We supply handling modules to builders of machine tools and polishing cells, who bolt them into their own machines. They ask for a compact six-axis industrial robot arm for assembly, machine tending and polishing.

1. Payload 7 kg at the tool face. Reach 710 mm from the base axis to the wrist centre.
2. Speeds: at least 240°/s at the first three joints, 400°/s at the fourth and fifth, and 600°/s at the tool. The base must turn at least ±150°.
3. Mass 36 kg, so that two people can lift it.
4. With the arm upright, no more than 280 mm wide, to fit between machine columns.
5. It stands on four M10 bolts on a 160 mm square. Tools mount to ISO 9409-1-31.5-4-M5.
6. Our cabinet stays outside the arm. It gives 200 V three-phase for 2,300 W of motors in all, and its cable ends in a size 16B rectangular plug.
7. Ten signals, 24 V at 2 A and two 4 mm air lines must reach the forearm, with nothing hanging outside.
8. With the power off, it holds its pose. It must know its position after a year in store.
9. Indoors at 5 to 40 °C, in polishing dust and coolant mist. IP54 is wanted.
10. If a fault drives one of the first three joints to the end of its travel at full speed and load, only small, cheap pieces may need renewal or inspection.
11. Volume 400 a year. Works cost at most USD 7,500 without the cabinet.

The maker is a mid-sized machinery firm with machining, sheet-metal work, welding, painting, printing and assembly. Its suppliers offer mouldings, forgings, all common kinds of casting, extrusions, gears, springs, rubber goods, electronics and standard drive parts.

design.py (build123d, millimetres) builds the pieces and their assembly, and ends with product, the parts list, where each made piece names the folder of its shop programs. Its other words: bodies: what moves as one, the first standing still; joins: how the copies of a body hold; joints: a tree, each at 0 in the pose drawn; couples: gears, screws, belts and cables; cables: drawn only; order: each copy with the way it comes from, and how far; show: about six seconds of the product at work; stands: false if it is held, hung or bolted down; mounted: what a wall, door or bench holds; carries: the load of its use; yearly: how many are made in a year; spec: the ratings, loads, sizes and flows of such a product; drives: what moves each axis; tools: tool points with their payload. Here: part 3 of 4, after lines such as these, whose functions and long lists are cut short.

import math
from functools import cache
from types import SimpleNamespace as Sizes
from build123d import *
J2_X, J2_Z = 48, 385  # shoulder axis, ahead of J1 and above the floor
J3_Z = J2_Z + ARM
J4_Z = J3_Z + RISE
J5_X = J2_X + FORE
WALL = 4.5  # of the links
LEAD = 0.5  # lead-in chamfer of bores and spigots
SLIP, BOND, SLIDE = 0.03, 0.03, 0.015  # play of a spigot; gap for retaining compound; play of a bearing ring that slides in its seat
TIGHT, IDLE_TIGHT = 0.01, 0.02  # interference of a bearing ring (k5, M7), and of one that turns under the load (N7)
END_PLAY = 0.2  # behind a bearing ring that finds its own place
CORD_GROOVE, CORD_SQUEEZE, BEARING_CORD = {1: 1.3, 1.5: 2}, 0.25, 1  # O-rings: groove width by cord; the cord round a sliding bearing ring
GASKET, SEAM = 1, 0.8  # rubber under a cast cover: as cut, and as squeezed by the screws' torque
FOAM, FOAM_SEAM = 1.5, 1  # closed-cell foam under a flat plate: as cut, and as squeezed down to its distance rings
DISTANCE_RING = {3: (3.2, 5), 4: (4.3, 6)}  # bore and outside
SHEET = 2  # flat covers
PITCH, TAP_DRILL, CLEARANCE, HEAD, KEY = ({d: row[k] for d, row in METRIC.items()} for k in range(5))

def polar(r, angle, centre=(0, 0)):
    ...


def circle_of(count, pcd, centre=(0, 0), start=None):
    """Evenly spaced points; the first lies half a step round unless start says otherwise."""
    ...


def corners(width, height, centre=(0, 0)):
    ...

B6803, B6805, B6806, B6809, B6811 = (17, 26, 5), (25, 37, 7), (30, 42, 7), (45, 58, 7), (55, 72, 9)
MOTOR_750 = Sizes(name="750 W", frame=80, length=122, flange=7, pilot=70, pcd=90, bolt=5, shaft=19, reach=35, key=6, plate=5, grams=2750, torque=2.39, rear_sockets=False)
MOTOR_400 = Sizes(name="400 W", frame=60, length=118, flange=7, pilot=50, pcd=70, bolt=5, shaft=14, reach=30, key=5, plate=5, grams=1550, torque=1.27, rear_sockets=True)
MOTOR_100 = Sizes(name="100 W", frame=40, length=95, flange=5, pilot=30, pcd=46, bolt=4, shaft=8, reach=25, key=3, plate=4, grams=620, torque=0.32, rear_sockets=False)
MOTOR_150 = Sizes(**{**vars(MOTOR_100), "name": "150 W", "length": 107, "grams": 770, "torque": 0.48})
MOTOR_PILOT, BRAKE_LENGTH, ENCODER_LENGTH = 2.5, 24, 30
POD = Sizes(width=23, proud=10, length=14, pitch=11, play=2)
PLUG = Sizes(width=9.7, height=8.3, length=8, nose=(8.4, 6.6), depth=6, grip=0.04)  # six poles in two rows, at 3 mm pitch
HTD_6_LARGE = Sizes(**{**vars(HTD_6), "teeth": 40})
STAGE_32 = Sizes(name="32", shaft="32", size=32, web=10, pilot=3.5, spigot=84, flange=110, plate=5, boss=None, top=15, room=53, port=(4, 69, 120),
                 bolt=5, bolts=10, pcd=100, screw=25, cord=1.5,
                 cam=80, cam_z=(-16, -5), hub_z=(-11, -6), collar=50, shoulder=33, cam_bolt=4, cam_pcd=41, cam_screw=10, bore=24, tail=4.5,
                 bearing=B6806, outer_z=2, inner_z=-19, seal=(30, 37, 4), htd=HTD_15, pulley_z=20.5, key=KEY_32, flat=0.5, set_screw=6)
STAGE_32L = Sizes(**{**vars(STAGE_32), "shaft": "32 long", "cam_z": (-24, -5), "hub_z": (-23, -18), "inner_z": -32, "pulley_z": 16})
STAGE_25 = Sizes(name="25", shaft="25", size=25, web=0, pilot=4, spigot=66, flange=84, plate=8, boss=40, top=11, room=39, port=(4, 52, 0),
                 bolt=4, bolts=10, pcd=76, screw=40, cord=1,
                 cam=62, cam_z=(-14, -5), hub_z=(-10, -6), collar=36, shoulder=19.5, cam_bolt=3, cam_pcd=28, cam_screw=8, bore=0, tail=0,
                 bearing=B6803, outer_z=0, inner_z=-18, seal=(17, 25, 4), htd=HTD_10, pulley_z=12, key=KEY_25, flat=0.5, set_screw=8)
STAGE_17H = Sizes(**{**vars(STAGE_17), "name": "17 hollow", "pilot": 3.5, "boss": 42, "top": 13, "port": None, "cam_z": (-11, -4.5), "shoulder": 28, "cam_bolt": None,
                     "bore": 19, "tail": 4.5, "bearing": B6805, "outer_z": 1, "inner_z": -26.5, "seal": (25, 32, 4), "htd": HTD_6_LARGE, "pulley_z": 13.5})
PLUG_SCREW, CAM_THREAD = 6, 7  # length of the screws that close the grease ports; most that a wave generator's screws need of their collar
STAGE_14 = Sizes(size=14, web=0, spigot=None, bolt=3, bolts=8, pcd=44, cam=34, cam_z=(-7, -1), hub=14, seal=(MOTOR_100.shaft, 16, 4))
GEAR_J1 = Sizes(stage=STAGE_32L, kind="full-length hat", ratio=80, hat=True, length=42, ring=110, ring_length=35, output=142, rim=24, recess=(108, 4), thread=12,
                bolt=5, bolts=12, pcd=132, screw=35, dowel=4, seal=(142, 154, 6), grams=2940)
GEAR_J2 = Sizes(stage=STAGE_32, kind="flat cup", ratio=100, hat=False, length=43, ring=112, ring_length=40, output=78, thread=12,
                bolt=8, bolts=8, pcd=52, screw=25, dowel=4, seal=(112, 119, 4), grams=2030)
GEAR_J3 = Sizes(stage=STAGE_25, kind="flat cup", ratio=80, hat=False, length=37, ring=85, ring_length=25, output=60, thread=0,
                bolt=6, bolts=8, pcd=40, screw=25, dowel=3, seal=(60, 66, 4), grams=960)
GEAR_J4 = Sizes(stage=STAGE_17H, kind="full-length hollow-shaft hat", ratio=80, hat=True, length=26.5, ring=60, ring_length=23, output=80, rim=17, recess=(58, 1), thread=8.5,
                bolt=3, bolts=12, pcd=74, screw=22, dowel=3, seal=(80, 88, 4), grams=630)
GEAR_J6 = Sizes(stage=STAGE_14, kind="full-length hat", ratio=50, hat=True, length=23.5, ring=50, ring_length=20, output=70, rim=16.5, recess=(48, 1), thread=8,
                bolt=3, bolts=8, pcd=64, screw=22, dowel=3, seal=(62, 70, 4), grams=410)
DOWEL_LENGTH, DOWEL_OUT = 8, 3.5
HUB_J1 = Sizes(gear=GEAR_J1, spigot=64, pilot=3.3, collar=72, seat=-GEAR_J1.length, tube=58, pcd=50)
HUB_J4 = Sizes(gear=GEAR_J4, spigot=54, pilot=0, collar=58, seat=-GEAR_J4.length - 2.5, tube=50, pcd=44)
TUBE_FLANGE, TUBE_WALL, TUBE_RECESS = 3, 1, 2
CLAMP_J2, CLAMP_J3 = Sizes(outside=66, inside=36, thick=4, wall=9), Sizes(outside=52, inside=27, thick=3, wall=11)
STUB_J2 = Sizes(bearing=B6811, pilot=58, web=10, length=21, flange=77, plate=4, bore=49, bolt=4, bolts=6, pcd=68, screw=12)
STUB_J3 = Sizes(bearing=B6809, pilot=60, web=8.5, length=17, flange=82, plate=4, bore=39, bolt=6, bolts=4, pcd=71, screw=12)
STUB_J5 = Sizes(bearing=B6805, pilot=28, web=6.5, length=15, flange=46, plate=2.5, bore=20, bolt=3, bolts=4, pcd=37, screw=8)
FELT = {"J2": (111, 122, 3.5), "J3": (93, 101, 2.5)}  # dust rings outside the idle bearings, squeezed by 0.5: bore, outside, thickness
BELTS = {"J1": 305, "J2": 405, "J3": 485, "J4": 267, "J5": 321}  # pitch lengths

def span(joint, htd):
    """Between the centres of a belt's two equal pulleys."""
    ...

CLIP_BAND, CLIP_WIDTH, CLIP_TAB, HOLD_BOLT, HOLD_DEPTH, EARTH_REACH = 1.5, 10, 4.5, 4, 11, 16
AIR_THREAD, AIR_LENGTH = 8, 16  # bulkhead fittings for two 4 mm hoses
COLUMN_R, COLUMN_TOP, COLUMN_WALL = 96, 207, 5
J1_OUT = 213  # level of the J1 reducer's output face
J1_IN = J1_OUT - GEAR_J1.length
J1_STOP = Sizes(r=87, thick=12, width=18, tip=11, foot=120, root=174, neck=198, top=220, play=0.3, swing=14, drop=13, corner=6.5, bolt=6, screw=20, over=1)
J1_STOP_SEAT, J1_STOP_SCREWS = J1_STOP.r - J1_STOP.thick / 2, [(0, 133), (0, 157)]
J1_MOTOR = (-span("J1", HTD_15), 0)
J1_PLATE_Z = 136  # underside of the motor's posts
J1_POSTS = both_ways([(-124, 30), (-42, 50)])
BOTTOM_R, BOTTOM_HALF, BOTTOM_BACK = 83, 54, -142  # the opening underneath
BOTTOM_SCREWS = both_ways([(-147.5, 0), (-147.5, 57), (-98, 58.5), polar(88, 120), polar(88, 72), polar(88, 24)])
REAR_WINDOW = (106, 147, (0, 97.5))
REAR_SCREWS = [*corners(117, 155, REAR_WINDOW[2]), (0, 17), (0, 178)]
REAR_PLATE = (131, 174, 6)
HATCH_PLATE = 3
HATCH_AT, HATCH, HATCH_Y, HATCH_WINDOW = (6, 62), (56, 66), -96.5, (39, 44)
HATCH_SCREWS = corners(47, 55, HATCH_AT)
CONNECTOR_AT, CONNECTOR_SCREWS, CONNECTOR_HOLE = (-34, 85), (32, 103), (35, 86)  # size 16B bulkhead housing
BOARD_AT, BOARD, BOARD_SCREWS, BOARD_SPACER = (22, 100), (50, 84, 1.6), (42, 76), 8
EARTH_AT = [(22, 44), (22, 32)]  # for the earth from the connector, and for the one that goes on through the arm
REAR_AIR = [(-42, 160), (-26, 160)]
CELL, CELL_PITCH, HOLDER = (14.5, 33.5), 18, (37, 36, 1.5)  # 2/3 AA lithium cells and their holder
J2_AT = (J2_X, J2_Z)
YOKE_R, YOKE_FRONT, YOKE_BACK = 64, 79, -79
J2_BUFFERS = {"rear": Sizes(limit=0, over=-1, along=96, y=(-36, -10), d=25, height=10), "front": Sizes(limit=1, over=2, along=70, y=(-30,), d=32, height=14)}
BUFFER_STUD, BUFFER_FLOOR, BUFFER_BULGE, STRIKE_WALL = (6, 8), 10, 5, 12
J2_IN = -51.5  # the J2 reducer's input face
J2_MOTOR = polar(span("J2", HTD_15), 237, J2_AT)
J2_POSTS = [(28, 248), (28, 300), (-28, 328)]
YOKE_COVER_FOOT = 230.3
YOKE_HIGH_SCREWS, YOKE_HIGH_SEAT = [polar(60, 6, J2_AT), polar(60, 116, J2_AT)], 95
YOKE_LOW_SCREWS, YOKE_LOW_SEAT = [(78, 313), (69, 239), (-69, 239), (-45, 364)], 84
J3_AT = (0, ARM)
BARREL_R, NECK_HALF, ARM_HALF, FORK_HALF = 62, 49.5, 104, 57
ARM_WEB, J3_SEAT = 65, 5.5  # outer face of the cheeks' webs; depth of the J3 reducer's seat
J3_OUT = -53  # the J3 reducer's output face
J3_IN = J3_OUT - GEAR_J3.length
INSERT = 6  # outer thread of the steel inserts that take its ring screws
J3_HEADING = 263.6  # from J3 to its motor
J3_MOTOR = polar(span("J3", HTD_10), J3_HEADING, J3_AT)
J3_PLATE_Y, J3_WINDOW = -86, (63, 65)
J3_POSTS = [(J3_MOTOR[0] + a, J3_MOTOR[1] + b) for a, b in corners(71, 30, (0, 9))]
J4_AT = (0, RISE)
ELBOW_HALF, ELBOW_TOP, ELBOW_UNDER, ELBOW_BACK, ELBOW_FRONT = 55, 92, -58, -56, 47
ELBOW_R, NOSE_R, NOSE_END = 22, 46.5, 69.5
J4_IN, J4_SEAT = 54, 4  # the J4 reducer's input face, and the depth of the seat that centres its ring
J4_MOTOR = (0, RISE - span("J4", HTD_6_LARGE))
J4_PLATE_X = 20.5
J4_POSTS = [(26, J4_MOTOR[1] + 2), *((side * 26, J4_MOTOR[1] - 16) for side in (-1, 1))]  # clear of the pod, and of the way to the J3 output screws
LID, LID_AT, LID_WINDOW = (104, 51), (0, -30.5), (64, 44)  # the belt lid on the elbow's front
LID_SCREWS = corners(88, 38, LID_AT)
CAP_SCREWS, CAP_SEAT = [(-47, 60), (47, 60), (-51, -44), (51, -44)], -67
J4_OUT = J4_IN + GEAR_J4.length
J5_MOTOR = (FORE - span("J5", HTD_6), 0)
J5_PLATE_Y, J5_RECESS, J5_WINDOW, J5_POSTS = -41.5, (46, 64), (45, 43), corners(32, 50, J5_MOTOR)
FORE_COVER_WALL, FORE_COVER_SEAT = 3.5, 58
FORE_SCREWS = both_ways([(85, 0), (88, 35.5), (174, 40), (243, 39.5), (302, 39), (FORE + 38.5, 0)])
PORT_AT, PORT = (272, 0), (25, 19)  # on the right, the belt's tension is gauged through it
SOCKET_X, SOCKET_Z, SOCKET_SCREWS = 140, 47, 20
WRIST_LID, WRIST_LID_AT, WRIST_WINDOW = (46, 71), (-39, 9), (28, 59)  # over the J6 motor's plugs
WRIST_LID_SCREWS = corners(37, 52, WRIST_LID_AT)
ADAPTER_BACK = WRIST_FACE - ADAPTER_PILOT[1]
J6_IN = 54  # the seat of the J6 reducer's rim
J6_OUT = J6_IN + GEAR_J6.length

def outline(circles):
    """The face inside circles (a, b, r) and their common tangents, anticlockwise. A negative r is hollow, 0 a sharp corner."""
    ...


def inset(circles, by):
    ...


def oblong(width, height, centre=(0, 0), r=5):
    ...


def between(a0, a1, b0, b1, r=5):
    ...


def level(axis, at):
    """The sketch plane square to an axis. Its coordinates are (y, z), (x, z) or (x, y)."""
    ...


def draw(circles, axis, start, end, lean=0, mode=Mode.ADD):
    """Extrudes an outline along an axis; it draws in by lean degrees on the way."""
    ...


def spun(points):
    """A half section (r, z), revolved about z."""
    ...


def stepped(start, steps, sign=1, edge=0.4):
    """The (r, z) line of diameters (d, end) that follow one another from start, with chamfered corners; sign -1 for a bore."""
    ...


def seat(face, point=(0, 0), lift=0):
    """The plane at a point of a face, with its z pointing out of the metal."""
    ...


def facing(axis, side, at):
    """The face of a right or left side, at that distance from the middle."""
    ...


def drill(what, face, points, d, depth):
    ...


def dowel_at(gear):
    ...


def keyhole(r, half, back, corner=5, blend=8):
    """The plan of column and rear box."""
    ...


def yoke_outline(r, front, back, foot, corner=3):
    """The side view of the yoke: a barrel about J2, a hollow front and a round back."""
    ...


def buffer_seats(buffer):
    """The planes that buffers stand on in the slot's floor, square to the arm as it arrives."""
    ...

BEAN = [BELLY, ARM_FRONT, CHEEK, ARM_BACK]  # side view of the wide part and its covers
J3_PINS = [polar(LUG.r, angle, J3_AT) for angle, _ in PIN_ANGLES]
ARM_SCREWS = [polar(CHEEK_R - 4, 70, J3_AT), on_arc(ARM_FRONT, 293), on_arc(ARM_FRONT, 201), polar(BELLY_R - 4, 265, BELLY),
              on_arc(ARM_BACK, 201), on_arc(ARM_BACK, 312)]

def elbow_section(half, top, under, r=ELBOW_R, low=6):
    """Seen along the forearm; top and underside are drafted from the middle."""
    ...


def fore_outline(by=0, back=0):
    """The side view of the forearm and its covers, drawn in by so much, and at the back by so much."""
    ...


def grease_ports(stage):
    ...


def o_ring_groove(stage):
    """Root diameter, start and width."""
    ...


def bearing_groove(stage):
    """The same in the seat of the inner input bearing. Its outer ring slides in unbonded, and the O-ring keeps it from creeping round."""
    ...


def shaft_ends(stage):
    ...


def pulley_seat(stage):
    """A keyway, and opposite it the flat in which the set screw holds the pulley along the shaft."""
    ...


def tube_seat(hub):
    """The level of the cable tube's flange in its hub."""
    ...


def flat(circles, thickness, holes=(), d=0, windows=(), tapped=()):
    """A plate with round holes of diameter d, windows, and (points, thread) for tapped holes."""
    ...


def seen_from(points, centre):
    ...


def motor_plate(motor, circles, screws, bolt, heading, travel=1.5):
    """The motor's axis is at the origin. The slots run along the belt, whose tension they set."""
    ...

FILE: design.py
def make_j3_motor_plate():
    screws = seen_from(J3_POSTS, J3_MOTOR)
    rim = [(*screws[0], 5.5), (-24.5, -25, 6), (24.5, -25, 6), (*screws[1], 5.5), (screws[2][0], 26, 5.5), (screws[3][0], 26, 5.5)]
    return motor_plate(MOTOR_400, rim, screws, 4, J3_HEADING - 180, 1)


def make_j4_motor_plate():
    return motor_plate(MOTOR_150, oblong(62, 42, r=5), seen_from(J4_POSTS, J4_MOTOR), 4, 90, 0.8)


def make_small_motor_plate():
    return motor_plate(MOTOR_150, oblong(42, 60, r=5), seen_from(J5_POSTS, J5_MOTOR), 3, 0, 1)


def clamp_ring(clamp, gear):
    return flat([(0, 0, clamp.outside / 2)], clamp.thick, circle_of(gear.bolts, gear.pcd), CLEARANCE[gear.bolt], [[(0, 0, clamp.inside / 2)]])


def make_j2_clamp_ring():
    return clamp_ring(CLAMP_J2, GEAR_J2)


def make_j3_clamp_ring():
    return clamp_ring(CLAMP_J3, GEAR_J3)


BOTTOM_RIM = keyhole(93, 63.5, -155, 8)
BOARD_POINTS = corners(*BOARD_SCREWS, BOARD_AT)
CONNECTOR_POINTS = corners(*CONNECTOR_SCREWS, CONNECTOR_AT)
REAR_RIM = oblong(*REAR_PLATE[:2], REAR_WINDOW[2], 4)


def make_bottom_cover():
    return flat(BOTTOM_RIM, SHEET, BOTTOM_SCREWS, CLEARANCE[4])


def make_rear_plate():
    return flat(REAR_RIM, REAR_PLATE[2], REAR_SCREWS, CLEARANCE[4], [oblong(*CONNECTOR_HOLE, CONNECTOR_AT, 2)],
                [([*CONNECTOR_POINTS, *EARTH_AT], 4), (BOARD_POINTS, 3), (REAR_AIR, AIR_THREAD)])


def make_battery_plate():
    return flat(oblong(*HATCH, r=3), HATCH_PLATE, seen_from(HATCH_SCREWS, HATCH_AT), CLEARANCE[3])


def make_belt_lid():
    return flat(oblong(*LID, LID_AT, 5), SHEET, LID_SCREWS, CLEARANCE[3])


def make_wrist_lid():
    return flat(oblong(*WRIST_LID, WRIST_LID_AT, 6), SHEET, WRIST_LID_SCREWS, CLEARANCE[3])


def make_j1_stop():
    """Its taper spreads the bend from root to neck. Its y is the height on the base."""
    stop, hollow = J1_STOP, 20
    right = [(stop.width / 2 - stop.corner, stop.foot + stop.corner, stop.corner), (stop.width / 2, stop.root, 0), (stop.tip / 2 + hollow, stop.neck, -hollow),
             (stop.tip / 2 - 2, stop.top - 2, 2)]
    with BuildPart() as finger:
        draw([*right, *((-a, b, r) for a, b, r in right[::-1])], "Z", 0, stop.thick)
        drill("screws", ("+Z", stop.thick), J1_STOP_SCREWS, CLEARANCE[stop.bolt], stop.thick + 0.5)
    return finger.part


def dust_ring(joint):
    inside, outside, thick = FELT[joint]
    return flat([(0, 0, outside / 2)], thick, [(0, 0)], inside)


def make_j2_dust_ring():
    return dust_ring("J2")


def make_j3_dust_ring():
    return dust_ring("J3")


def gasket(outer, inner, screws, d, land, foam=False):
    """A ring of sheet rubber or foam, widened round each screw. The holes in foam hold the distance rings."""
    with BuildPart() as ring:
        with BuildSketch():
            add(outline(outer))
            add(outline(inner), mode=Mode.SUBTRACT)
            with Locations(*screws):
                Circle(land)
            add(outline(outer), mode=Mode.INTERSECT)
            with Locations(*screws):
                Circle((DISTANCE_RING[d][1] if foam else CLEARANCE[d]) / 2, mode=Mode.SUBTRACT)
        extrude(amount=FOAM if foam else GASKET)
    return ring.part


def make_shoulder_gasket():
    edge = lambda by: yoke_outline(YOKE_R - by, YOKE_FRONT - by, YOKE_BACK + by, YOKE_COVER_FOOT + by)
    return gasket(edge(0.3), edge(5), YOKE_HIGH_SCREWS + YOKE_LOW_SCREWS, 4, 6.5)


def make_arm_gasket():
    return gasket(inset(BEAN, 0.3), inset(BEAN, WALL), ARM_SCREWS, 4, 4.5)


def make_forearm_gasket():
    return gasket(fore_outline(0.3, 0.3), fore_outline(WALL, WALL), FORE_SCREWS, 3, 4)


def make_cap_gasket():
    edge = lambda by: elbow_section(ELBOW_HALF - by, ELBOW_TOP - by, ELBOW_UNDER + by, ELBOW_R - by, 6 - by / 2)
    return gasket(edge(0.3), edge(WALL), CAP_SCREWS, 4, 5)


def make_bottom_gasket():
    return gasket(BOTTOM_RIM, keyhole(BOTTOM_R, BOTTOM_HALF, BOTTOM_BACK), BOTTOM_SCREWS, 4, 5.5, foam=True)


def make_rear_gasket():
    return gasket(REAR_RIM, oblong(*REAR_WINDOW, 8), REAR_SCREWS, 4, 5, foam=True)


def make_battery_gasket():
    return gasket(oblong(*HATCH, r=3), oblong(*HATCH_WINDOW, r=4), seen_from(HATCH_SCREWS, HATCH_AT), 3, 4, foam=True)


def make_lid_gasket():
    return gasket(oblong(*LID, LID_AT, 5), oblong(LID_WINDOW[0] + 2, LID_WINDOW[1], LID_AT), LID_SCREWS, 3, 4, foam=True)


def make_wrist_gasket():
    return gasket(oblong(*WRIST_LID, WRIST_LID_AT, 6), oblong(*WRIST_WINDOW, WRIST_LID_AT, 4), WRIST_LID_SCREWS, 3, 4, foam=True)


def make_junction_board():
    return flat(oblong(*BOARD[:2], r=2), BOARD[2], corners(*BOARD_SCREWS), 3.2)


# ================================================================ bought pieces
def ring(inside, outside, start, end, edge=0.3):
    return spun([*stepped(start, [(outside, end)], edge=edge), *reversed(stepped(start, [(inside, end)], -1, edge))])


def plain_holes(points, d, start, end):
    with Locations(Plane.XY.offset(min(start, end))), Locations(*points):
        Cylinder(d / 2, abs(end - start), align=(Align.CENTER, Align.CENTER, Align.MIN), mode=Mode.SUBTRACT)


def hex_socket(key, top, depth):
    with BuildSketch(Plane.XY.offset(top)) as socket:
        RegularPolygon(key / 2, 6, major_radius=False)
    extrude(socket.sketch, -depth, mode=Mode.SUBTRACT)


def shank(d, length):
    return [(0, -length), (0.4 * d, -length), (d / 2, 0.1 * d - length)]


@cache
def cap_screw(d, length):  # ISO 4762
    r = HEAD[d] / 2
    with BuildPart() as screw:
        add(spun([*shank(d, length), (d / 2, 0), (r, 0), (r, 0.9 * d), (r - 0.1 * d, d), (0, d)]))
        hex_socket(KEY[d], d, 0.55 * d)
    return screw.part


@cache
def button_screw(d, length):  # ISO 7380
    r, high = {3: 2.85, 4: 3.8, 6: 5.25}[d], 0.55 * d
    with BuildPart() as screw:
        with BuildSketch(Plane.XZ):
            with BuildLine():
                dome = RadiusArc((r, 0.08 * d), (0.39 * d, high), -r)
                Polyline(dome @ 1, (0, high), *shank(d, length), (d / 2, 0), (r, 0), dome @ 0)
            make_face()
        revolve()
        hex_socket({3: 2, 4: 2.5, 6: 4}[d], high, 0.35 * d)
    return screw.part


@cache
def set_screw(d, length):  # ISO 4026
    with BuildPart() as screw:
        add(spun([*shank(d, length), (d / 2, 0), (0, 0)]))
        hex_socket(d / 2, 0, min(2, length / 2))
    return screw.part


@cache
def hex_bolt(d, length):  # ISO 4017
    flats, high = {6: (10, 4), 8: (13, 5.3)}[d]
    with BuildPart() as bolt:
        with BuildSketch():
            RegularPolygon(flats / 2, 6, major_radius=False)
        extrude(amount=high)
        add(spun([(0, 0), (flats, 0), (flats, high - 0.55 * flats / 1.73), (0.45 * flats, high), (0, high)]), mode=Mode.INTERSECT)
        add(spun([*shank(d, length), (d / 2, 0), (0, 0)]))
    return bolt.part


@cache
def dowel(d, length):  # ISO 2338, or ISO 8734 if hardened
    return spun([(0, 0), *stepped(0, [(d, length)], edge=0.1 * d), (0, length)])


@cache
def spacer(d, length):
    """A hexagonal spacer with a stud below and a tapped hole above."""
    with BuildPart() as piece:
        with BuildSketch():
            RegularPolygon(HEAD[d] / 2, 6, major_radius=False)
        extrude(amount=length)
        add(spun([*shank(d, SPACER_STUD), (d / 2, 0), (0, 0)]))
        plain_holes([(0, 0)], d, length - 2 * d, length)
    return piece.part


SPACER_STUD = 5


def distance_ring(d):
    return ring(*DISTANCE_RING[d], 0, FOAM_SEAM, 0.1)


def clip_middle(bore):
    """Where the harness lies in a clip: along its tab, and above it."""
    return bore / 2 + CLIP_BAND + CLIP_TAB, bore / 2 + CLIP_BAND


def harness_clip(bore):
    """A P-clip with its screw hole at the origin and its tab on z = 0; the harness runs along y."""
    (reach, r), half = clip_middle(bore), CLIP_WIDTH / 2
    with BuildPart() as clip:  # band and liner are drawn as one
        draw([(reach, r, r)], "Y", -half, half)
        draw(between(-CLIP_TAB, reach, -half, half, 4), "Z", 0, CLIP_BAND)
        draw([(reach, r, bore / 2)], "Y", -half, half, mode=Mode.SUBTRACT)
        plain_holes([(0, 0)], CLEARANCE[HOLD_BOLT], 0, CLIP_BAND)
    return clip.part


def make_air_fitting():
    """A threaded barrel with a push-in end for the hose below, and a plugged M5 port in its flat head, which lies on z = 0."""
    with BuildPart() as fitting:
        add(spun([(2, -AIR_LENGTH), *stepped(-AIR_LENGTH, [(AIR_THREAD, 0), (12, 2)], edge=0.6), (0, 2), (0, 6 - AIR_LENGTH), (2, 6 - AIR_LENGTH)]))
        hex_socket(2.5, 2, 2)
    return fitting.part


def stop_buffer(buffer):
    """It stands on z = 0, with its stud below."""
    d, length = BUFFER_STUD
    return spun([*shank(d, length), (d / 2, 0), *stepped(0, [(buffer.d, buffer.height)], edge=LEAD), (0, buffer.height)])  # its steel plate is not drawn apart


def parallel_key(key):
    """It stands on z = 0, and is tight in its keyway."""
    r = (key.width + TIGHT) / 2
    return Solid.extrude(outline([(0, side * (key.length - key.width) / 2, r) for side in (-1, 1)]), (0, 0, key.height))


@cache
def inner_ring(bearing):
    d, outside, width = bearing
    return ring(d, d + 0.32 * (outside - d), 0, width)


@cache
def outer_ring(bearing):  # every bearing is sealed on both sides; balls and seals are drawn as part of this ring
    d, outside, width = bearing
    return ring(d + 0.32 * (outside - d) + 0.1, outside, 0, width)


@cache
def lip_seal(size):
    d, outside, width = size
    r0, r1 = d / 2, outside / 2
    return spun([(r0, 0.2 * width), (r0 + 0.6, 0), (r1 - 0.3, 0), (r1, 0.3), (r1, width - 0.3), (r1 - 0.3, width), (r0 + 1, width), (r0, 0.5 * width)])


def o_ring(stage):
    return Solid.make_torus((o_ring_groove(stage)[0] + stage.cord) / 2, stage.cord / 2)


def bearing_o_ring(stage):
    return Solid.make_torus((bearing_groove(stage)[0] - BEARING_CORD) / 2, BEARING_CORD / 2)


def reducer_ring(gear):
    """Circular spline and its ring of the crossed-roller bearing. Its face is z = 0."""
    stage = gear.stage
    inner = [(stage.cam + 2.5, -stage.pilot - 0.2), (stage.spigot, 0)] if stage.web else [(stage.spigot or stage.cam + 2.5, 0)]
    if not gear.hat:
        inner = [(gear.output + 0.2, stage.inner_z - 1.2), *inner]
    points = circle_of(stage.bolts, stage.pcd)
    with BuildPart() as piece:
        add(spun([*stepped(-gear.ring_length, [(gear.ring - SLIP, 0)]), *reversed(stepped(-gear.ring_length, inner, -1, 0.2 if gear.thread else 0.8))]))
        plain_holes(points, stage.bolt if gear.thread else CLEARANCE[stage.bolt], -gear.thread or -gear.ring_length, 0)
        if gear is GEAR_J6:
            plain_holes([polar(stage.pcd / 2, 0)], gear.dowel, DOWEL_OUT - DOWEL_LENGTH, 0)
    return piece.part


def output_thread(gear):
    return {8: 14.5, 6: 13}[gear.bolt]  # from the output face


def reducer_output(gear):
    """Flexspline and its ring of the crossed-roller bearing. A hat's thin tube and diaphragm run its whole length; a cup's flange is bored for the inner input bearing."""
    stage, end, r = gear.stage, -gear.length, (gear.output - SLIP) / 2
    inside, outside, mouth = stage.cam / 2 + 0.1, stage.cam / 2 + 0.7, stage.cam_z[1]
    if gear.hat:
        top, rim, under = end + gear.rim, gear.ring / 2 + 0.1, -gear.ring_length - 0.2
        recess, floor = gear.recess[0] / 2, end + gear.recess[1]
        section = [(r, top - 0.8), (r - 0.3, top), (rim, top), (rim, under), (recess, under), (recess, floor + 0.6), (outside, floor + 0.6), (outside, mouth), (inside, mouth),
                   (inside, floor), (recess, floor), (recess, end + 0.3), (recess + 0.3, end)]
    else:
        hub, seat, deep = stage.inner_z, (stage.bearing[1] + SLIDE) / 2, stage.inner_z - stage.bearing[2] - END_PLAY
        root, start, width = bearing_groove(stage)
        groove = [(seat, start + width), (root / 2, start + width), (root / 2, start), (seat, start)]
        bottom, lip = shaft_ends(stage)[0] - 1.5, stage.seal[1] / 2
        well = [(lip, deep), (lip, bottom + 1), (lip - 2, bottom + 1), (lip - 2, bottom)] if stage.tail else [(seat - 2, deep), (seat - 2, bottom)]
        section = [(r, hub - 1), (outside, hub - 1), (outside, mouth), (inside, mouth), (inside, hub), (seat + 0.3, hub), (seat, hub - 0.3), *groove, (seat, deep),
                   *well, (0, bottom), (0, end)]
    with BuildPart() as piece:
        add(spun([(r - 0.4, end), (r, end + 0.4), *section]))
        if gear.hat:
            plain_holes(circle_of(gear.bolts, gear.pcd), CLEARANCE[gear.bolt], end, end + gear.rim)
        else:
            plain_holes(circle_of(gear.bolts, gear.pcd), gear.bolt, end, end + output_thread(gear))
        if gear is not GEAR_J6:
            plain_holes(dowel_at(gear), gear.dowel, end, end + DOWEL_LENGTH - DOWEL_OUT)
    return piece.part


def wave_generator(stage):
    # The oval cam in its thin bearing is drawn round
    (low, high), (hub_low, hub_high), r, well = stage.cam_z, stage.hub_z, stage.cam / 2, stage.collar / 2 + 0.5
    with BuildPart() as cam:
        add(spun([(r - 0.4, low), (r, low + 0.4), (r, high), (well, high), (well, hub_high), (stage.shoulder / 2 + 0.4, hub_high), (stage.shoulder / 2, hub_high - 0.4),
                  (stage.shoulder / 2, hub_low), (well, hub_low), (well, low)]))
        plain_holes(circle_of(4, stage.cam_pcd), CLEARANCE[stage.cam_bolt], hub_low, hub_high)
    return cam.part


def hollow_wave_generator(stage):
    """The cam is in one piece with a hollow input shaft."""
    d, (start, end), (low, high) = stage.bearing[0] + TIGHT, shaft_ends(stage), stage.cam_z
    steps = [(d, stage.inner_z), (stage.shoulder, low), (stage.cam, high), (stage.shoulder, stage.outer_z), (d, end)]
    with BuildPart() as cam:
        add(spun([*stepped(start, steps), *reversed(stepped(start, [(stage.bore, end)], -1))]))
        pulley_seat(stage)
    return cam.part


def keyed_bore(d, width, top, start, end):
    """A bore with a keyway toward +x, for a key whose top stands that far from the axis."""
    plain_holes([(0, 0)], d, start, end)
    draw(between(0, top + 0.2, -width / 2 - 0.015, width / 2 + 0.015, 0), "Z", start, end, mode=Mode.SUBTRACT)


def motor_bore(motor, start, end):
    keyed_bore(motor.shaft + 0.02, motor.key, motor.shaft / 2 + 0.4 * motor.key, start, end)


J6_SHAFT_END, J6_CAM_SEAT = ADAPTER_BACK + MOTOR_100.reach, J6_OUT - 4.5


def make_j6_wave_generator():
    """Keyed on the motor's shaft and screwed to its end; z runs from the wrist centre."""
    start, (low, high) = J6_IN + 2, (J6_OUT + z for z in STAGE_14.cam_z)
    with BuildPart() as cam:
        add(spun([(0, start), *stepped(start, [(STAGE_14.hub, low), (STAGE_14.cam, high)]), (0, high)]))
        motor_bore(MOTOR_100, start, J6_SHAFT_END)
        plain_holes([(0, 0)], CLEARANCE[3], J6_SHAFT_END, high)
        plain_holes([(0, 0)], 6.5, J6_CAM_SEAT, high)
    return cam.part


def sockets_of(motor):
    """Where the power plug and the encoder plug sit on the pod, which stands on the +x side."""
    level_z, way = (-motor.length, Rot(0, 180, 0)) if motor.rear_sockets else (POD.length - motor.length, Rot())
    return [Pos((motor.frame + POD.proud) / 2, side * POD.pitch / 2, level_z) * way * Rot(0, 0, 90 * side) for side in (-1, 1)]


def motor_body(motor, start, end):
    """A length of the square frame, fluted at the corners for the flange screws and bored for the shaft."""
    notch = motor.pcd / 2 / math.sqrt(2) - HEAD[motor.bolt] / 2 - 0.5
    draw(oblong(motor.frame, motor.frame, r=motor.frame / 10), "Z", start, end)
    for a, b in corners(2, 2):
        draw(oblong(30, 30, (a * (notch + 15), b * (notch + 15)), 3), "Z", start, -motor.flange, mode=Mode.SUBTRACT)
    plain_holes([(0, 0)], motor.shaft + 0.06, shaft_tail(motor) - 0.5, MOTOR_PILOT)


def shaft_tail(motor):
    return ENCODER_LENGTH - motor.length - 2


def motor_case(motor):
    """Flange and stator. The flange's face is z = 0 and the shaft points to +z."""
    r = motor.pilot / 2 - 0.01
    with BuildPart() as case:
        add(spun([(0, 0), (r, 0), (r, MOTOR_PILOT - 0.4), (r - 0.4, MOTOR_PILOT), (0, MOTOR_PILOT)]))
        motor_body(motor, BRAKE_LENGTH + ENCODER_LENGTH - motor.length, 0)
        plain_holes(circle_of(4, motor.pcd), CLEARANCE[motor.bolt], -motor.flange, 0)
    return case.part


def motor_brake(motor):
    with BuildPart() as brake:
        motor_body(motor, ENCODER_LENGTH - motor.length, BRAKE_LENGTH + ENCODER_LENGTH - motor.length)
    return brake.part


def motor_encoder(motor):
    """The end cap with its pod."""
    start, half = -motor.length, POD.width / 2
    with BuildPart() as cap:
        motor_body(motor, start, start + ENCODER_LENGTH)
        draw(between(motor.frame / 2 - 2, motor.frame / 2 + POD.proud, -half, half, 1), "Z", start, start + POD.length)
        add([socket * plug_nose() for socket in sockets_of(motor)], mode=Mode.SUBTRACT)
    return cap.part


def motor_shaft(motor):
    """The rotor's shaft with its parallel key and tapped end; it runs back through the brake to the encoder."""
    with BuildPart() as shaft:
        add(spun([(0, shaft_tail(motor)), *stepped(shaft_tail(motor), [(motor.shaft, motor.reach)]), (0, motor.reach)]))
        draw(between(0, motor.shaft / 2 + 0.4 * motor.key, -motor.key / 2, motor.key / 2, 0), "Z", 0.4 * motor.reach, motor.reach - 1)
        if motor.frame == 40:
            plain_holes([(0, 0)], 3, motor.reach - 8, motor.reach)
    return shaft.part


def plug_nose(grip=0):
    """Two rounded corners key the plug, which is larger than its socket by grip."""
    a, b = ((size + grip) / 2 for size in PLUG.nose)
    return Solid.extrude(outline([(0.5 - a, 0.5 - b, 0.5), (a - 0.5, 0.5 - b, 0.5), (a - 2, b - 2, 2), (2 - a, b - 2, 2)]), (0, 0, -PLUG.depth))


def make_motor_plug():
    with BuildPart() as plug:
        draw(oblong(PLUG.width, PLUG.height, r=1), "Z", 0, PLUG.length)
        add(plug_nose(PLUG.grip))
    return plug.part


def pitch_radius(htd):
    return htd.teeth * htd.pitch / math.tau


def pulley(htd, motor=None, stage=None):
    """An HTD pulley on z = 0, with a keyway toward +x and a set screw hole toward -x. A motor's has flanges; a stage's has none, so that the belt slides on."""
    tip, flange = pitch_radius(htd) - htd.drop, (htd.width - htd.belt - 1) / 2 if motor else 0
    with BuildPart() as wheel:
        with BuildSketch(Plane.XY.offset(flange)):
            Circle(tip)
            with PolarLocations(tip, htd.teeth):
                SlotOverall(2 * htd.depth, htd.groove, mode=Mode.SUBTRACT)
        extrude(amount=htd.width - 2 * flange)
        if motor:
            for start in (0, htd.width - flange):
                draw([(0, 0, tip + htd.back + 0.8)], "Z", start, start + flange)
            motor_bore(motor, 0, htd.width)
        else:
            d, key = stage.bearing[0], stage.key
            keyed_bore(d + TIGHT + 0.02, key.width, d / 2 - key.sunk + key.height, 0, htd.width)
        draw([(0, htd.width / 2, htd.set_screw / 2)], "X", -tip - 1, 0, mode=Mode.SUBTRACT)
    return wheel.part


def input_pulley(stage):
    return pulley(stage.htd, stage=stage)


def motor_pulley(htd, motor):
    return pulley(htd, motor)


def belt(htd, joint):
    """It lies on the tips of two pulleys, at the origin and along +x."""
    tip = pitch_radius(htd) - htd.drop  # only its back is drawn, without the teeth
    loop = lambda r: [(0, 0, r), (span(joint, htd), 0, r)]
    with BuildPart() as band:
        draw(loop(tip + htd.back), "Z", -htd.belt / 2, htd.belt / 2)
        draw(loop(tip + 0.01), "Z", -htd.belt / 2, htd.belt / 2, mode=Mode.SUBTRACT)
    return band.part


CONNECTOR_FLANGE, CONNECTOR_INSERT = 4, 16


def make_base_connector():
    """Size 16B bulkhead housing with its insert and two latches, on z = 0; its length runs along y."""
    with BuildPart() as connector:  # 21 of its 72 contacts are drawn, and neither its flange gasket nor its cable grip
        draw(oblong(43, 113, r=4), "Z", 0, CONNECTOR_FLANGE)
        draw(oblong(43, 93, r=4), "Z", 0, 23)
        draw(oblong(36, 86, r=2), "Z", 17, 23, mode=Mode.SUBTRACT)
        draw(oblong(CONNECTOR_HOLE[0] - 1, CONNECTOR_HOLE[1] - 8, r=2), "Z", -CONNECTOR_INSERT, 21)
        plain_holes([(x, y) for x in (-10, 0, 10) for y in range(-30, 31, 10)], 3, 15, 21)
        plain_holes(corners(*CONNECTOR_SCREWS), CLEARANCE[4], 0, CONNECTOR_FLANGE)
        for end in (-1, 1):
            for side in (-1, 1):
                hook = [(end * 28, 14, 7), (end * 55, 9, 4), (end * 44, 28, 4), (end * 36, 24, -3)][::end]
                draw(hook, "X", side * 21, side * 25)
                draw([(end * 28, 14, 3)], "X", side * 25, side * 26)  # the pivot's head
            draw([(end * 44, 28, 3.5)], "X", -22, 22)
    return connector.part


def make_user_socket():
    """A round twelve-pole socket with a square flange and its cap, on z = 0."""
    with BuildPart() as socket:  # its flange gasket is not drawn
        draw(oblong(26, 26, r=3), "Z", 0, 2.5)
        add(spun([(0, -9), *stepped(-9, [(17, 0), (19, 7), (22, 22)], edge=0.8), (0, 22)]))
        plain_holes(corners(SOCKET_SCREWS, SOCKET_SCREWS), CLEARANCE[3], 0, 2.5)
    return socket.part


def make_port_plug():
    """An oval blanking grommet, dished from outside; the cover's crown is z = 0."""
    oval = lambda by: [((PORT[1] - PORT[0]) / 2, 0, PORT[1] / 2 - by), ((PORT[0] - PORT[1]) / 2, 0, PORT[1] / 2 - by)]
    with BuildPart() as plug:
        draw(oval(-0.1), "Z", -FORE_COVER_WALL - 1.2, 0)
        draw(oval(-0.7), "Z", -FORE_COVER_WALL - 1.2, -FORE_COVER_WALL - 0.2)  # the lip that snaps in behind the wall
        draw(oval(-0.8), "Z", 0, 0.6)
        draw(oval(2), "Z", -FORE_COVER_WALL + 0.2, 0.6, mode=Mode.SUBTRACT)
    return plug.part


def make_thread_insert():
    return ring(STAGE_25.bolt, INSERT, FORK_HALF - ARM_WEB, 0)


def make_cable_bush():
    """Lines the J5 stub. Its collar stands on z = 0, and its slit end snaps into the flare of the bore."""
    r, end = STUB_J5.bore / 2 - 0.05, -STUB_J5.length - STUB_J5.plate
    with BuildPart() as bush:
        add(spun([(r - 0.3, end - 1), (r + 0.5, end + 0.6), (r, end + 1.1), (r, 0), (r + 2.5, 0), (r + 2.5, 1), (r, 1), (r - 1, 0), (r - 1, end - 1)]))
        for size in ((1.5, 3 * r), (3 * r, 1.5)):
            draw(oblong(*size, r=0), "Z", end - 1, end + 11, mode=Mode.SUBTRACT)
    return bush.part


BARREL_AT = 2.2


def make_earth_terminal():
    with BuildPart() as lug:
        draw([(0, 0, 4), (10, 0, 2)], "Z", 0, 1)
        draw([(0, BARREL_AT, BARREL_AT)], "X", 8, EARTH_REACH)
        plain_holes([(0, 0)], 4.3, 0, 1)
    return lug.part


def make_backup_cell():
    return spun([(0, -CELL[1] / 2), *stepped(-CELL[1] / 2, [(CELL[0], CELL[1] / 2)], edge=1), (0, CELL[1] / 2)])


def make_cell_holder():
    """Two troughs whose lips spring over the cells, between end walls with the contacts; on z = 0, cells along x."""
    (length, width, floor), r = HOLDER, CELL[0] / 2
    with BuildPart() as holder:
        draw(oblong(length, width, r=1), "Z", 0, floor + 1.45 * r)
        for y in (-CELL_PITCH / 2, CELL_PITCH / 2):
            draw([(y, floor + r, r + 0.02)], "X", -CELL[1] / 2 - 0.05, CELL[1] / 2 + 0.05, mode=Mode.SUBTRACT)
    return holder.part


# ================================================================ where each piece goes, in the order of assembly
LINKS = {"base": Pos(), "shoulder": Pos(), "arm": Pos(J2_X, 0, J2_Z), "elbow": Pos(J2_X, 0, J3_Z), "forearm": Pos(J2_X, 0, J4_Z),
         "wrist": Pos(J5_X, 0, J4_Z), "flange": Pos(J5_X, 0, J4_Z)}
TOOL_AXIS = LINKS["wrist"] * seat(("+X", 0)).location
FLIP = Rot(180, 0, 0)
PLACES, BOUGHT, BODIES, JOINS, PLUGS, CORDS, COUPLES, SPINDLES, MOTORS = {}, {}, {link: [] for link in LINKS}, [], {}, {}, [], [], {}


def on(link, face, point=(0, 0), lift=0):
    return LINKS[link] * seat(face, point, lift).location


def up(place):
    """The way that a place's z points."""
    return [round(v, 6) for v in place.z_axis.direction]


def fit(piece, body, *places):
    """Enters copies of a piece, and gives their names."""
    known = PLACES.setdefault(piece, [])
    names = [f"{piece}-{len(known) + k + 1}" for k in range(len(places))]
    known.extend(places)
    BODIES.setdefault(body, []).extend(names)
    return names


def buy(piece, sold_as, body, *places, **facts):
    BOUGHT[piece] = {"bought": sold_as, **facts}
    return fit(piece, body, *places)


def put(copies, place=None, travel=260):
    """A step: the copies come in along the z of that place."""
    return {"put": copies, "from": up(place), "travel": travel} if place else {"put": copies}


def group(name, steps, place, travel=260):
    return [{"group": name, "steps": steps}, put(["@" + name], place, travel)]


def pressed(copies, into, how="press"):
    JOINS.extend([copy, into[0], how] for copy in copies)
    return copies


def tapped(points, d, start, end):
    return [{"male": False, "d": d, "pitch": PITCH[d], "from": [*p, start], "to": [*p, end]} for p in points]


STANDARDS = {"Screw": ("ISO4762", "blackened steel"), "Bright screw": ("ISO4762", "stainless steel"), "Button screw": ("ISO7380", "blackened steel"),
             "White screw": ("ISO7380", "#d6d9db paint"), "Set screw": ("ISO4026", "blackened steel"),
             "Blanking bolt": ("ISO4017", "#e4e6e7 paint")}


def screws(d, length, body, places, kind="Screw"):
    # Reducer screws are grade 12.9. Every screw goes in with thread locker, which also seals those in through holes, and the flanges that
    # hold grease are wetted with sealant; neither is listed as a join
    standard, finish = STANDARDS[kind]
    return put(buy(f"{kind} M{d}x{length}", f"{standard} M{d}x{length}", body, *places, finish=finish), places[0])


def pattern(place, points):
    return [place * Pos(*p) for p in points]


def on_face(link, face, points, lift=0):
    return [on(link, face, p, lift) for p in points]


def pin(d, length, body, place, into):
    return pressed(buy(f"Dowel {d}x{length}", f"ISO2338 {d}x{length}", body, place), into)

def bearing(size, inner_body, outer_body, place, shaft, housing, idle=False):
    """Input bearings have non-contact seals, which hardly drag, and C3 clearance, most of which their tight seats take up. An idle bearing has
    contact seals; it finds its own place along its stub, and is then held by retaining compound of a grade that a puller undoes."""
    number = {B6803: 6803, B6805: 6805, B6806: 6806, B6809: 6809, B6811: 6811}[size]
    name = f"Idle bearing {number}" if idle and size is STAGE_17H.bearing else f"Bearing {number}"
    sold_as = "sealed ball bearing {}-{}, {} x {} x {}".format(number, "2RS" if idle else "2RZ/C3", *size)
    inner = buy(f"{name} inner", sold_as, inner_body, place, finish="steel", material="bearing steel 100Cr6")
    outer = buy(f"{name} outer", sold_as, outer_body, place, finish="steel", material="bearing steel 100Cr6")
    return pressed(inner, shaft, "glue" if idle else "press") + pressed(outer, housing)


def bearing_cord(joint, stage, at):
    """The step for the O-ring in the seat of an inner input bearing. Its squeeze is all that grips the outer ring, which a hand's force pulls out with the cartridge."""
    (root, start, width), outside = bearing_groove(stage), stage.bearing[1]
    CORDS[joint] = buy(f"Bearing O-ring {outside}", f"ORING {root - 2 * BEARING_CORD:g}x{BEARING_CORD}", AXES[joint][1], at * Pos(0, 0, start + width / 2))
    return put(CORDS[joint], at, 60)


def seal(size, body, place, into):
    name = "Lip seal {}x{}x{}".format(*size)
    sold_as = "radial shaft seal {} x {} x {} NBR".format(*size) + (", lathe-cut to size" if size[0] > 50 else "")
    return pressed(buy(name, sold_as, body, place, finish="black rubber", material="rubber NBR"), into)


def link_seal(gear, link, face, point=(0, 0)):
    """The step for the lip seal between two links, which goes in flush with a face."""
    return put(seal(gear.seal, link, on(link, face, point, -gear.seal[2]), CASTINGS[link]), on(link, face), 40)


def reducer_name(gear):
    extra = (", shaft keywayed" if gear is GEAR_J4 else f", output recess {gear.recess[0]} H7" if gear is GEAR_J1 else
             "" if gear.hat else ", flange bored and grooved for a pilot bearing")
    return f"strain wave reducer, size {gear.stage.size}, {gear.ratio}:1, {gear.kind} type with crossed-roller output bearing{extra}"


def reducer(joint, gear, at):
    """Both halves, with the dowel that clocks the driven link. Gives the driven half's copy and the steps."""
    stage, end, facts = gear.stage, -gear.length, {"finish": "blackened steel", "material": "alloy steel 42CrMo4"}
    fixed, driven = AXES[joint][:2]
    ring_threads = tapped(circle_of(stage.bolts, stage.pcd), stage.bolt, 0, -gear.thread) if gear.thread else []
    threads = [] if gear.hat else tapped(circle_of(gear.bolts, gear.pcd), gear.bolt, end, end + output_thread(gear))
    on_ring = gear is GEAR_J6
    ring_copy = buy(f"{joint} circular spline", reducer_name(gear), driven if on_ring else fixed, at, grams=round(0.45 * gear.grams), threads=ring_threads, **facts)
    output = buy(f"{joint} flexspline", reducer_name(gear), fixed if on_ring else driven, at, grams=round(0.4 * gear.grams), threads=threads, **facts)
    face, pcd = (at, stage.pcd) if on_ring else (at * Pos(0, 0, end) * FLIP, gear.pcd)
    clock = pin(gear.dowel, DOWEL_LENGTH, driven, face * Pos(pcd / 2, 0, DOWEL_OUT - DOWEL_LENGTH), ring_copy if on_ring else output)
    cord = [] if gear.hat else [bearing_cord(joint, stage, at)]
    return ring_copy if on_ring else output, [put(ring_copy + output), put(clock, face, 20), *cord]


def hub_in(joint, hub, at):
    """Steps for a hub with its O-ring, and its seal and cable tube if it has them; it is bonded into the driven link."""
    driven, size = AXES[joint][1], hub.gear.stage.seal
    copy = pressed(fit(f"{joint} hub", driven, at), CASTINGS[driven], "glue")
    steps = [put(copy), bearing_cord(joint, hub.gear.stage, at)]
    if hub.tube:
        face = at * Pos(0, 0, tube_seat(hub)) * FLIP
        steps += [put(seal(size, driven, face * Pos(0, 0, -size[2]), copy), face, 20), put(fit(f"{joint} cable tube", driven, face), face, 90),
                  screws(3, 8, driven, pattern(face * Pos(0, 0, TUBE_FLANGE), circle_of(3, hub.pcd)))]
    return group(f"{joint} hub", steps, at, 60)


def rim_screws(gear, body, at):
    return screws(gear.bolt, gear.screw, body, pattern(at * Pos(0, 0, gear.rim - gear.length), circle_of(gear.bolts, gear.pcd)))


def clamped(joint, gear, clamp, out):
    """Steps that screw a link to a cup reducer's output, whose face is at that level, through a clamp ring."""
    link = AXES[joint][1]
    place = on(link, ("+Y", out + clamp.wall))
    return [put(fit(f"{joint} clamp ring", link, place), place, 120),
            screws(gear.bolt, gear.screw, link, pattern(place * Pos(0, 0, clamp.thick), circle_of(gear.bolts, gear.pcd)))]


def toward(link, face, point, heading, lift=0):
    """A place on a face, with its x along a heading."""
    plane = seat(face, point, lift)
    return LINKS[link] * Plane(plane.origin, level(face[0][1], 0).from_local_coords(polar(1, heading)), plane.z_dir).location


def felt_on(joint, half):
    """The step that bonds a dust ring to a link's left side."""
    link = AXES[joint][1]
    return put(pressed(fit(f"{joint} dust ring", link, on(link, ("+Y", half))), CASTINGS[link], "glue"), LEFT, 30)


def pulley_on(piece, htd, bore_d, body, place, shaft_r, length):
    """A pulley and its set screw, whose tip bears on the shaft."""
    r = pitch_radius(htd) - htd.drop - htd.depth
    thread = {"male": False, "d": htd.set_screw, "pitch": PITCH[htd.set_screw], "from": [-r, 0, htd.width / 2], "to": [-bore_d / 2, 0, htd.width / 2]}
    wheel = buy(piece, f"timing pulley HTD {htd.pitch}M, {htd.teeth} teeth, for a {htd.belt} mm belt, bore {bore_d} with keyway", body, place,
                finish="aluminium", material="aluminium 6061-T6", threads=[thread])
    return wheel, [put(wheel, place, 60), screws(htd.set_screw, length, body, [place * Pos(-shaft_r - length, 0, htd.width / 2) * Rot(0, -90, 0)], "Set screw")]


def spindle(name, link, place):
    SPINDLES.append({"name": name, "type": "hinge", "on": link, "moves": name, "at": list(place.position), "axis": AXES[name[:2]][3]})


def cartridge(joint, gear, at, output):
    """The input shaft with wave generator, bearings, carrier and keyed pulley; built on the bench, and screwed in with the reducer's ring.
    The cam's thrust goes one way to the carrier's shoulder, and the other way to that behind the inner bearing."""
    stage, (fixed, driven, *_), body = gear.stage, AXES[joint], f"{joint} input"
    (d, _, width), key = stage.bearing, stage.key
    shaft = cam = buy(f"{joint} wave generator", reducer_name(gear), body, at, finish="steel", material="bearing steel 100Cr6")
    steps = [put(cam)]
    if stage.cam_bolt:
        shaft = fit(f"Input shaft {stage.shaft}", body, at)
        steps = [put(shaft), put(cam, at * FLIP, 40),
                 screws(stage.cam_bolt, stage.cam_screw, body, pattern(at * Pos(0, 0, stage.hub_z[0]) * FLIP, circle_of(4, stage.cam_pcd)))]
    holder = fit(f"Carrier {stage.name}", fixed, at)
    root, start, groove = o_ring_groove(stage)
    cord = buy(f"O-ring {stage.size}", f"ORING {root:g}x{stage.cord}", fixed, at * Pos(0, 0, start + groove / 2))
    lip = seal(stage.seal, fixed, at * Pos(0, 0, stage.top - stage.seal[2]), holder)
    keyway = at * seat(("+X", d / 2 - key.sunk), (0, stage.pulley_z + stage.htd.width / 2)).location
    size = f"{key.width}x{key.height}x{key.length}"
    feather = buy(f"Key {size}", f"parallel key DIN 6885 A {size}", body, keyway, finish="steel", material="steel C45")
    wheel, pulley_steps = pulley_on(f"Input pulley {stage.name}", stage.htd, d, body, at * Pos(0, 0, stage.pulley_z), d / 2 - stage.flat, stage.set_screw)
    plugs = [screws(stage.port[0], PLUG_SCREW, fixed, pattern(at * Pos(0, 0, stage.web + stage.plate), grease_ports(stage)), "Button screw")] if stage.port else []
    steps += [put(bearing(stage.bearing, body, driven, at * Pos(0, 0, stage.inner_z - width), shaft, CORDS[joint]), at * FLIP, 20),
              put(bearing(stage.bearing, body, fixed, at * Pos(0, 0, stage.outer_z), shaft, holder), at, 50),
              *group(f"{joint} carrier", [put(holder), put(cord, at * FLIP, 20), put(lip, at, 20), *plugs], at, 60), put(pressed(feather, shaft), keyway, 20), *pulley_steps]
    spindle(body, fixed, at)
    COUPLES.append({"follows": body, "drive": joint, "ratio": -gear.ratio, "between": cam + output, "unit": True})
    ring_screws = screws(stage.bolt, stage.screw, fixed, pattern(at * Pos(0, 0, stage.web + stage.plate), circle_of(stage.bolts, stage.pcd)))
    return wheel, [*group(f"{joint} cartridge", steps, at), ring_screws]


def motor_on(joint, motor, mount, at, length):
    """A motor, plugged and screwed to its plate."""
    link, body = AXES[joint][0], f"{joint} rotor"
    sold_as = f"AC servo motor {motor.name} 200 V, {motor.frame} frame, {motor.torque} N m, keyed shaft {motor.shaft} x {motor.reach}, with 24 V holding brake and 17-bit absolute encoder"
    sold_as += ", sockets to the rear" if motor.rear_sockets else ""
    end = tapped([(0, 0)], 3, motor.reach, motor.reach - 8) if motor.frame == 40 else []
    case = buy(f"Motor {motor.name}", sold_as, link, at, grams=round(0.6 * motor.grams), finish="black paint", material="aluminium A380")
    brake = buy(f"Brake {motor.name}", sold_as, link, at, grams=round(0.25 * motor.grams), finish="zinc steel", material="mild steel S235")
    encoder = buy(f"Encoder {motor.name}", sold_as, link, at, grams=round(0.07 * motor.grams), finish="#b3261e plastic", material="PBT-GF30 V0")
    rotor = buy(f"Rotor {motor.name}", sold_as, body, at, finish="steel", material="steel C45", threads=end)
    sockets = [at * socket for socket in sockets_of(motor)]
    # A plug is held by its contacts' grip and a latch; only the grip is drawn and listed, and the two plugs' different coding is not
    plugs = buy("Motor plug", "keyed, latching six-pole crimp plug, 3 mm pitch, 600 V 8.5 A", link, *sockets, grams=2, finish="black plastic", material="PBT-GF30 V0")
    PLUGS[joint], MOTORS[joint] = [socket * Pos(0, 0, PLUG.length) for socket in sockets], case + rotor
    spindle(body, link, at)
    return [put(case + brake + encoder + rotor), put(pressed(plugs, encoder), sockets[0], 10), put(mount, at, 50),
            screws(motor.bolt, length, link, pattern(at * Pos(0, 0, -motor.flange) * FLIP, circle_of(4, motor.pcd)))]


def belt_drive(joint, motor, plate, seat_at, turn, stage, at, wheel, way):
    """Steps for the motor with its plate and pulley, and then the step for the belt."""
    link, htd, motor_at = AXES[joint][0], stage.htd, seat_at * Rot(0, 0, turn)
    middle = at * Pos(0, 0, stage.pulley_z + htd.width / 2)
    place = motor_at * Pos(0, 0, (motor_at.inverse() * middle).position.Z - htd.width / 2)
    steps = motor_on(joint, motor, fit(plate, link, seat_at), motor_at, 2 * ((motor.flange + motor.plate) // 2))
    name = "J4 motor pulley" if htd is HTD_6_LARGE else f"Motor pulley {motor.name}"
    driver, pulley_steps = pulley_on(name, htd, motor.shaft, f"{joint} rotor", place, motor.shaft / 2, 10 if motor.shaft > 14 else 8)
    run = Plane(middle.position, (place * Pos(0, 0, htd.width / 2)).position - middle.position, up(at)).location
    band = buy(f"{joint} belt", f"timing belt HTD {BELTS[joint]}-{htd.pitch}M-{htd.belt}, glass cord", link, run, finish="black rubber", material="rubber CR")
    COUPLES.append({"follows": f"{joint} rotor", "drive": f"{joint} input", "between": driver + wheel, "belt": band[0]})
    # The belt is hooked over the motor's pulley, slid on to the plain one and tensioned by the plate; it is listed as wound
    return group(f"{joint} motor", steps + pulley_steps, way), {"put": band, "in_place": "wound"}


def idler(piece, size, fixed, driven, at, housing):
    """The step for an idle bearing, and the steps for its stub."""
    journal = fit(piece, fixed, at)
    rings = bearing(size.bearing, fixed, driven, at * Pos(0, 0, -size.length), journal, housing, idle=True)
    return put(rings, at), [put(journal, at), screws(size.bolt, size.screw, fixed, pattern(at * Pos(0, 0, size.plate), circle_of(size.bolts, size.pcd)))]


def gasket_on(piece, link, face):
    """It is drawn as cut, and so stands a little into both of its faces."""
    (sign, axis), at = face
    middle = level(axis, at + (SEAM / 2 if sign == "+" else -SEAM / 2)).offset(-GASKET / 2)
    return put(fit(piece, link, LINKS[link] * middle.location), on(link, face), 80)


def plate_gasket(piece, link, face, screw_points, d, point=(0, 0)):
    """Steps for a foam gasket, with a steel distance ring in each screw hole."""
    (sign, axis), at = face
    middle = level(axis, at + (FOAM_SEAM / 2 if sign == "+" else -FOAM_SEAM / 2)).offset(-FOAM / 2)
    rings = buy(f"Distance ring M{d}", "steel distance ring {} x {} x {}".format(*DISTANCE_RING[d], FOAM_SEAM), link, *on_face(link, face, screw_points),
                finish="zinc steel", material="mild steel S235")
    return group(piece.lower(), [put(fit(piece, link, LINKS[link] * middle.location * Pos(*point))), put(rings, on(link, face), 10)], on(link, face), 80)


def spacers(d, length, link, places):
    threads = [{"male": True, "d": d, "pitch": PITCH[d], "from": [0, 0, 0], "to": [0, 0, -SPACER_STUD]}, *tapped([(0, 0)], d, length, length - 2 * d)]
    return put(buy(f"Spacer M{d}x{length}", f"hexagon spacer M{d} x {length}, male and female", link, *places, finish="brass", material="brass C360", threads=threads), places[0], 30)


# joint: fixed link, driven link, a point of the axis, its direction
AXES = {"J1": ("base", "shoulder", [0, 0, J1_OUT], [0, 0, 1]), "J2": ("shoulder", "arm", [J2_X, 0, J2_Z], [0, 1, 0]),
        "J3": ("arm", "elbow", [J2_X, 0, J3_Z], [0, -1, 0]), "J4": ("elbow", "forearm", [J2_X + J4_OUT, 0, J4_Z], [1, 0, 0]),
        "J5": ("forearm", "wrist", [J5_X, 0, J4_Z], [0, -1, 0]), "J6": ("wrist", "flange", [J5_X + J6_OUT, 0, J4_Z], [1, 0, 0])}
ABOVE, AHEAD, LEFT = (seat((way, 0)).location for way in ("+Z", "+X", "+Y"))
CASTINGS = {link: fit(piece, link, LINKS[link]) for link, piece in zip(LINKS, ("Base", "Shoulder", "Upper arm", "Elbow", "Forearm", "Wrist"))}


def first_axis():
    at = on("base", ("-Z", J1_IN))
    output, gearing = reducer("J1", GEAR_J1, at)
    hub_steps = hub_in("J1", HUB_J1, at)
    shoulder = [put(CASTINGS["shoulder"]), *hub_steps, *group("J1 reducer", gearing, at, 100), rim_screws(GEAR_J1, "shoulder", at)]
    wheel, inputs = cartridge("J1", GEAR_J1, at, output)
    under = ("-Z", J1_PLATE_Z - MOTOR_750.plate)
    motor, band = belt_drive("J1", MOTOR_750, "J1 motor plate", Pos(*J1_MOTOR, under[1]), 180, STAGE_32L, at, wheel, at)
    outside = J1_STOP_SEAT + J1_STOP.thick
    stop = {"put": fit("J1 stop", "base", level("Y", outside).location), "path": [[0, 0, -J1_STOP.drop], [0, 40, 0]]}
    return [put(CASTINGS["base"]), link_seal(GEAR_J1, "base", ("+Z", COLUMN_TOP)), *group("shoulder", shoulder, ABOVE, 100), *inputs,
            *motor, screws(5, 16, "base", on_face("base", under, J1_POSTS)), band,
            stop, screws(J1_STOP.bolt, J1_STOP.screw, "base", on_face("base", ("+Y", outside), J1_STOP_SCREWS), "Button screw")]


def j2_buffers():
    (d, length), steps = BUFFER_STUD, []
    for end, buffer in J2_BUFFERS.items():
        places = [plane.location for plane in buffer_seats(buffer)]
        steps.append(put(buy(f"J2 {end} buffer", f"polyurethane buffer {buffer.d} x {buffer.height}, 95 Shore A, on a steel plate with a stud M{d} x {length}", "shoulder", *places,
                             finish="black rubber", material="TPU", threads=[{"male": True, "d": d, "pitch": PITCH[d], "from": [0, 0, 0], "to": [0, 0, -length]}]), places[0], 160))
    return steps


def j3_stops(side):
    places = on_face("arm", facing("Y", side, FORK_HALF), J3_PINS)
    return put(pressed(fit("J3 stop", "arm", *places), CASTINGS["arm"]), places[0], 60)


def second_axis():
    """The stub goes in before the cartridge: the arm then hangs on it, centred on the carrier's bore."""
    at, web = on("shoulder", ("-Y", J2_IN), J2_AT), STAGE_32.web - J2_IN
    output, gearing = reducer("J2", GEAR_J2, at)
    gearing.append(put(seal(STAGE_32.seal, "arm", at * Pos(0, 0, shaft_ends(STAGE_32)[0] - 0.5 + STAGE_32.seal[2]) * FLIP, output), at, 60))  # on the shaft's tail
    idle, stub_steps = idler("J2 stub", STUB_J2, "shoulder", "arm", on("shoulder", ("+Y", web), J2_AT), CASTINGS["arm"])
    ends = {"from": [0, 0, 0], "to": [0, 0, FORK_HALF - ARM_WEB]}
    inserts = buy("Thread insert", f"threaded steel insert M{STAGE_25.bolt} in M{INSERT} x {ARM_WEB - FORK_HALF}", "arm",
                  *on_face("arm", ("-Y", -ARM_WEB), circle_of(STAGE_25.bolts, STAGE_25.pcd, J3_AT)), finish="zinc steel", material="free-cutting steel 11SMnPb30",
                  threads=[{"male": d == INSERT, "d": d, "pitch": PITCH[d], **ends} for d in (INSERT, STAGE_25.bolt)])
    arm = [put(CASTINGS["arm"]), put(inserts, at, 60), j3_stops(-1), j3_stops(1),
           link_seal(GEAR_J2, "arm", ("-Y", -NECK_HALF)), link_seal(GEAR_J3, "arm", ("-Y", -ARM_WEB), J3_AT),
           *group("J2 reducer", gearing, at, 120), *clamped("J2", GEAR_J2, CLAMP_J2, J2_IN + GEAR_J2.length), idle, felt_on("J2", NECK_HALF)]
    wheel, inputs = cartridge("J2", GEAR_J2, at, output)
    motor, band = belt_drive("J2", MOTOR_750, "J2 motor plate", on("shoulder", ("-Y", -web), J2_MOTOR), 0, STAGE_32, at, wheel, at)
    return [*j2_buffers(), *group("upper arm", arm, ABOVE, 160), *stub_steps, *inputs,
            *motor, screws(5, 14, "shoulder", on_face("shoulder", ("-Y", -web), J2_POSTS, MOTOR_750.plate)), band]


def fourth_axis():
    """Steps that join elbow and forearm on the bench, and those that add the motor once J3's output is screwed on."""
    at, ledge = on("elbow", ("-X", J4_IN), J4_AT), on("elbow", ("+X", J4_PLATE_X), J4_MOTOR)
    output, gearing = reducer("J4", GEAR_J4, at)
    hub_steps = hub_in("J4", HUB_J4, at)
    forearm = [put(CASTINGS["forearm"]), *hub_steps, *group("J4 reducer", gearing, at, 80), rim_screws(GEAR_J4, "forearm", at)]
    wheel, inputs = cartridge("J4", GEAR_J4, at, output)
    motor, band = belt_drive("J4", MOTOR_150, "J4 motor plate", ledge, 180, STAGE_17H, at, wheel, ledge)
    return ([put(CASTINGS["elbow"]), link_seal(GEAR_J4, "elbow", ("+X", NOSE_END), J4_AT), felt_on("J3", ELBOW_HALF),
             *group("forearm", forearm, AHEAD, 80), *inputs],
            [*motor, screws(4, 10, "elbow", on_face("elbow", ("+X", J4_PLATE_X), J4_POSTS, MOTOR_150.plate)), band])


def third_axis():
    at = on("arm", ("-Y", J3_IN), J3_AT)
    output, gearing = reducer("J3", GEAR_J3, at)
    idle, stub_steps = idler("J3 stub", STUB_J3, "arm", "elbow", on("arm", ("+Y", ARM_WEB), J3_AT), CASTINGS["elbow"])
    wheel, inputs = cartridge("J3", GEAR_J3, at, output)
    motor, band = belt_drive("J3", MOTOR_400, "J3 motor plate", on("arm", ("-Y", J3_PLATE_Y), J3_MOTOR), -90, STAGE_25, at, wheel, at)
    elbow, fourth_motor = fourth_axis()
    return [*group("elbow", elbow, ABOVE, 140), *group("J3 reducer", gearing, at, 100), *clamped("J3", GEAR_J3, CLAMP_J3, J3_OUT),
            idle, *stub_steps, *inputs,
            *motor, screws(4, 14, "arm", on_face("arm", ("-Y", J3_PLATE_Y), J3_POSTS, MOTOR_400.plate)), band, *fourth_motor]
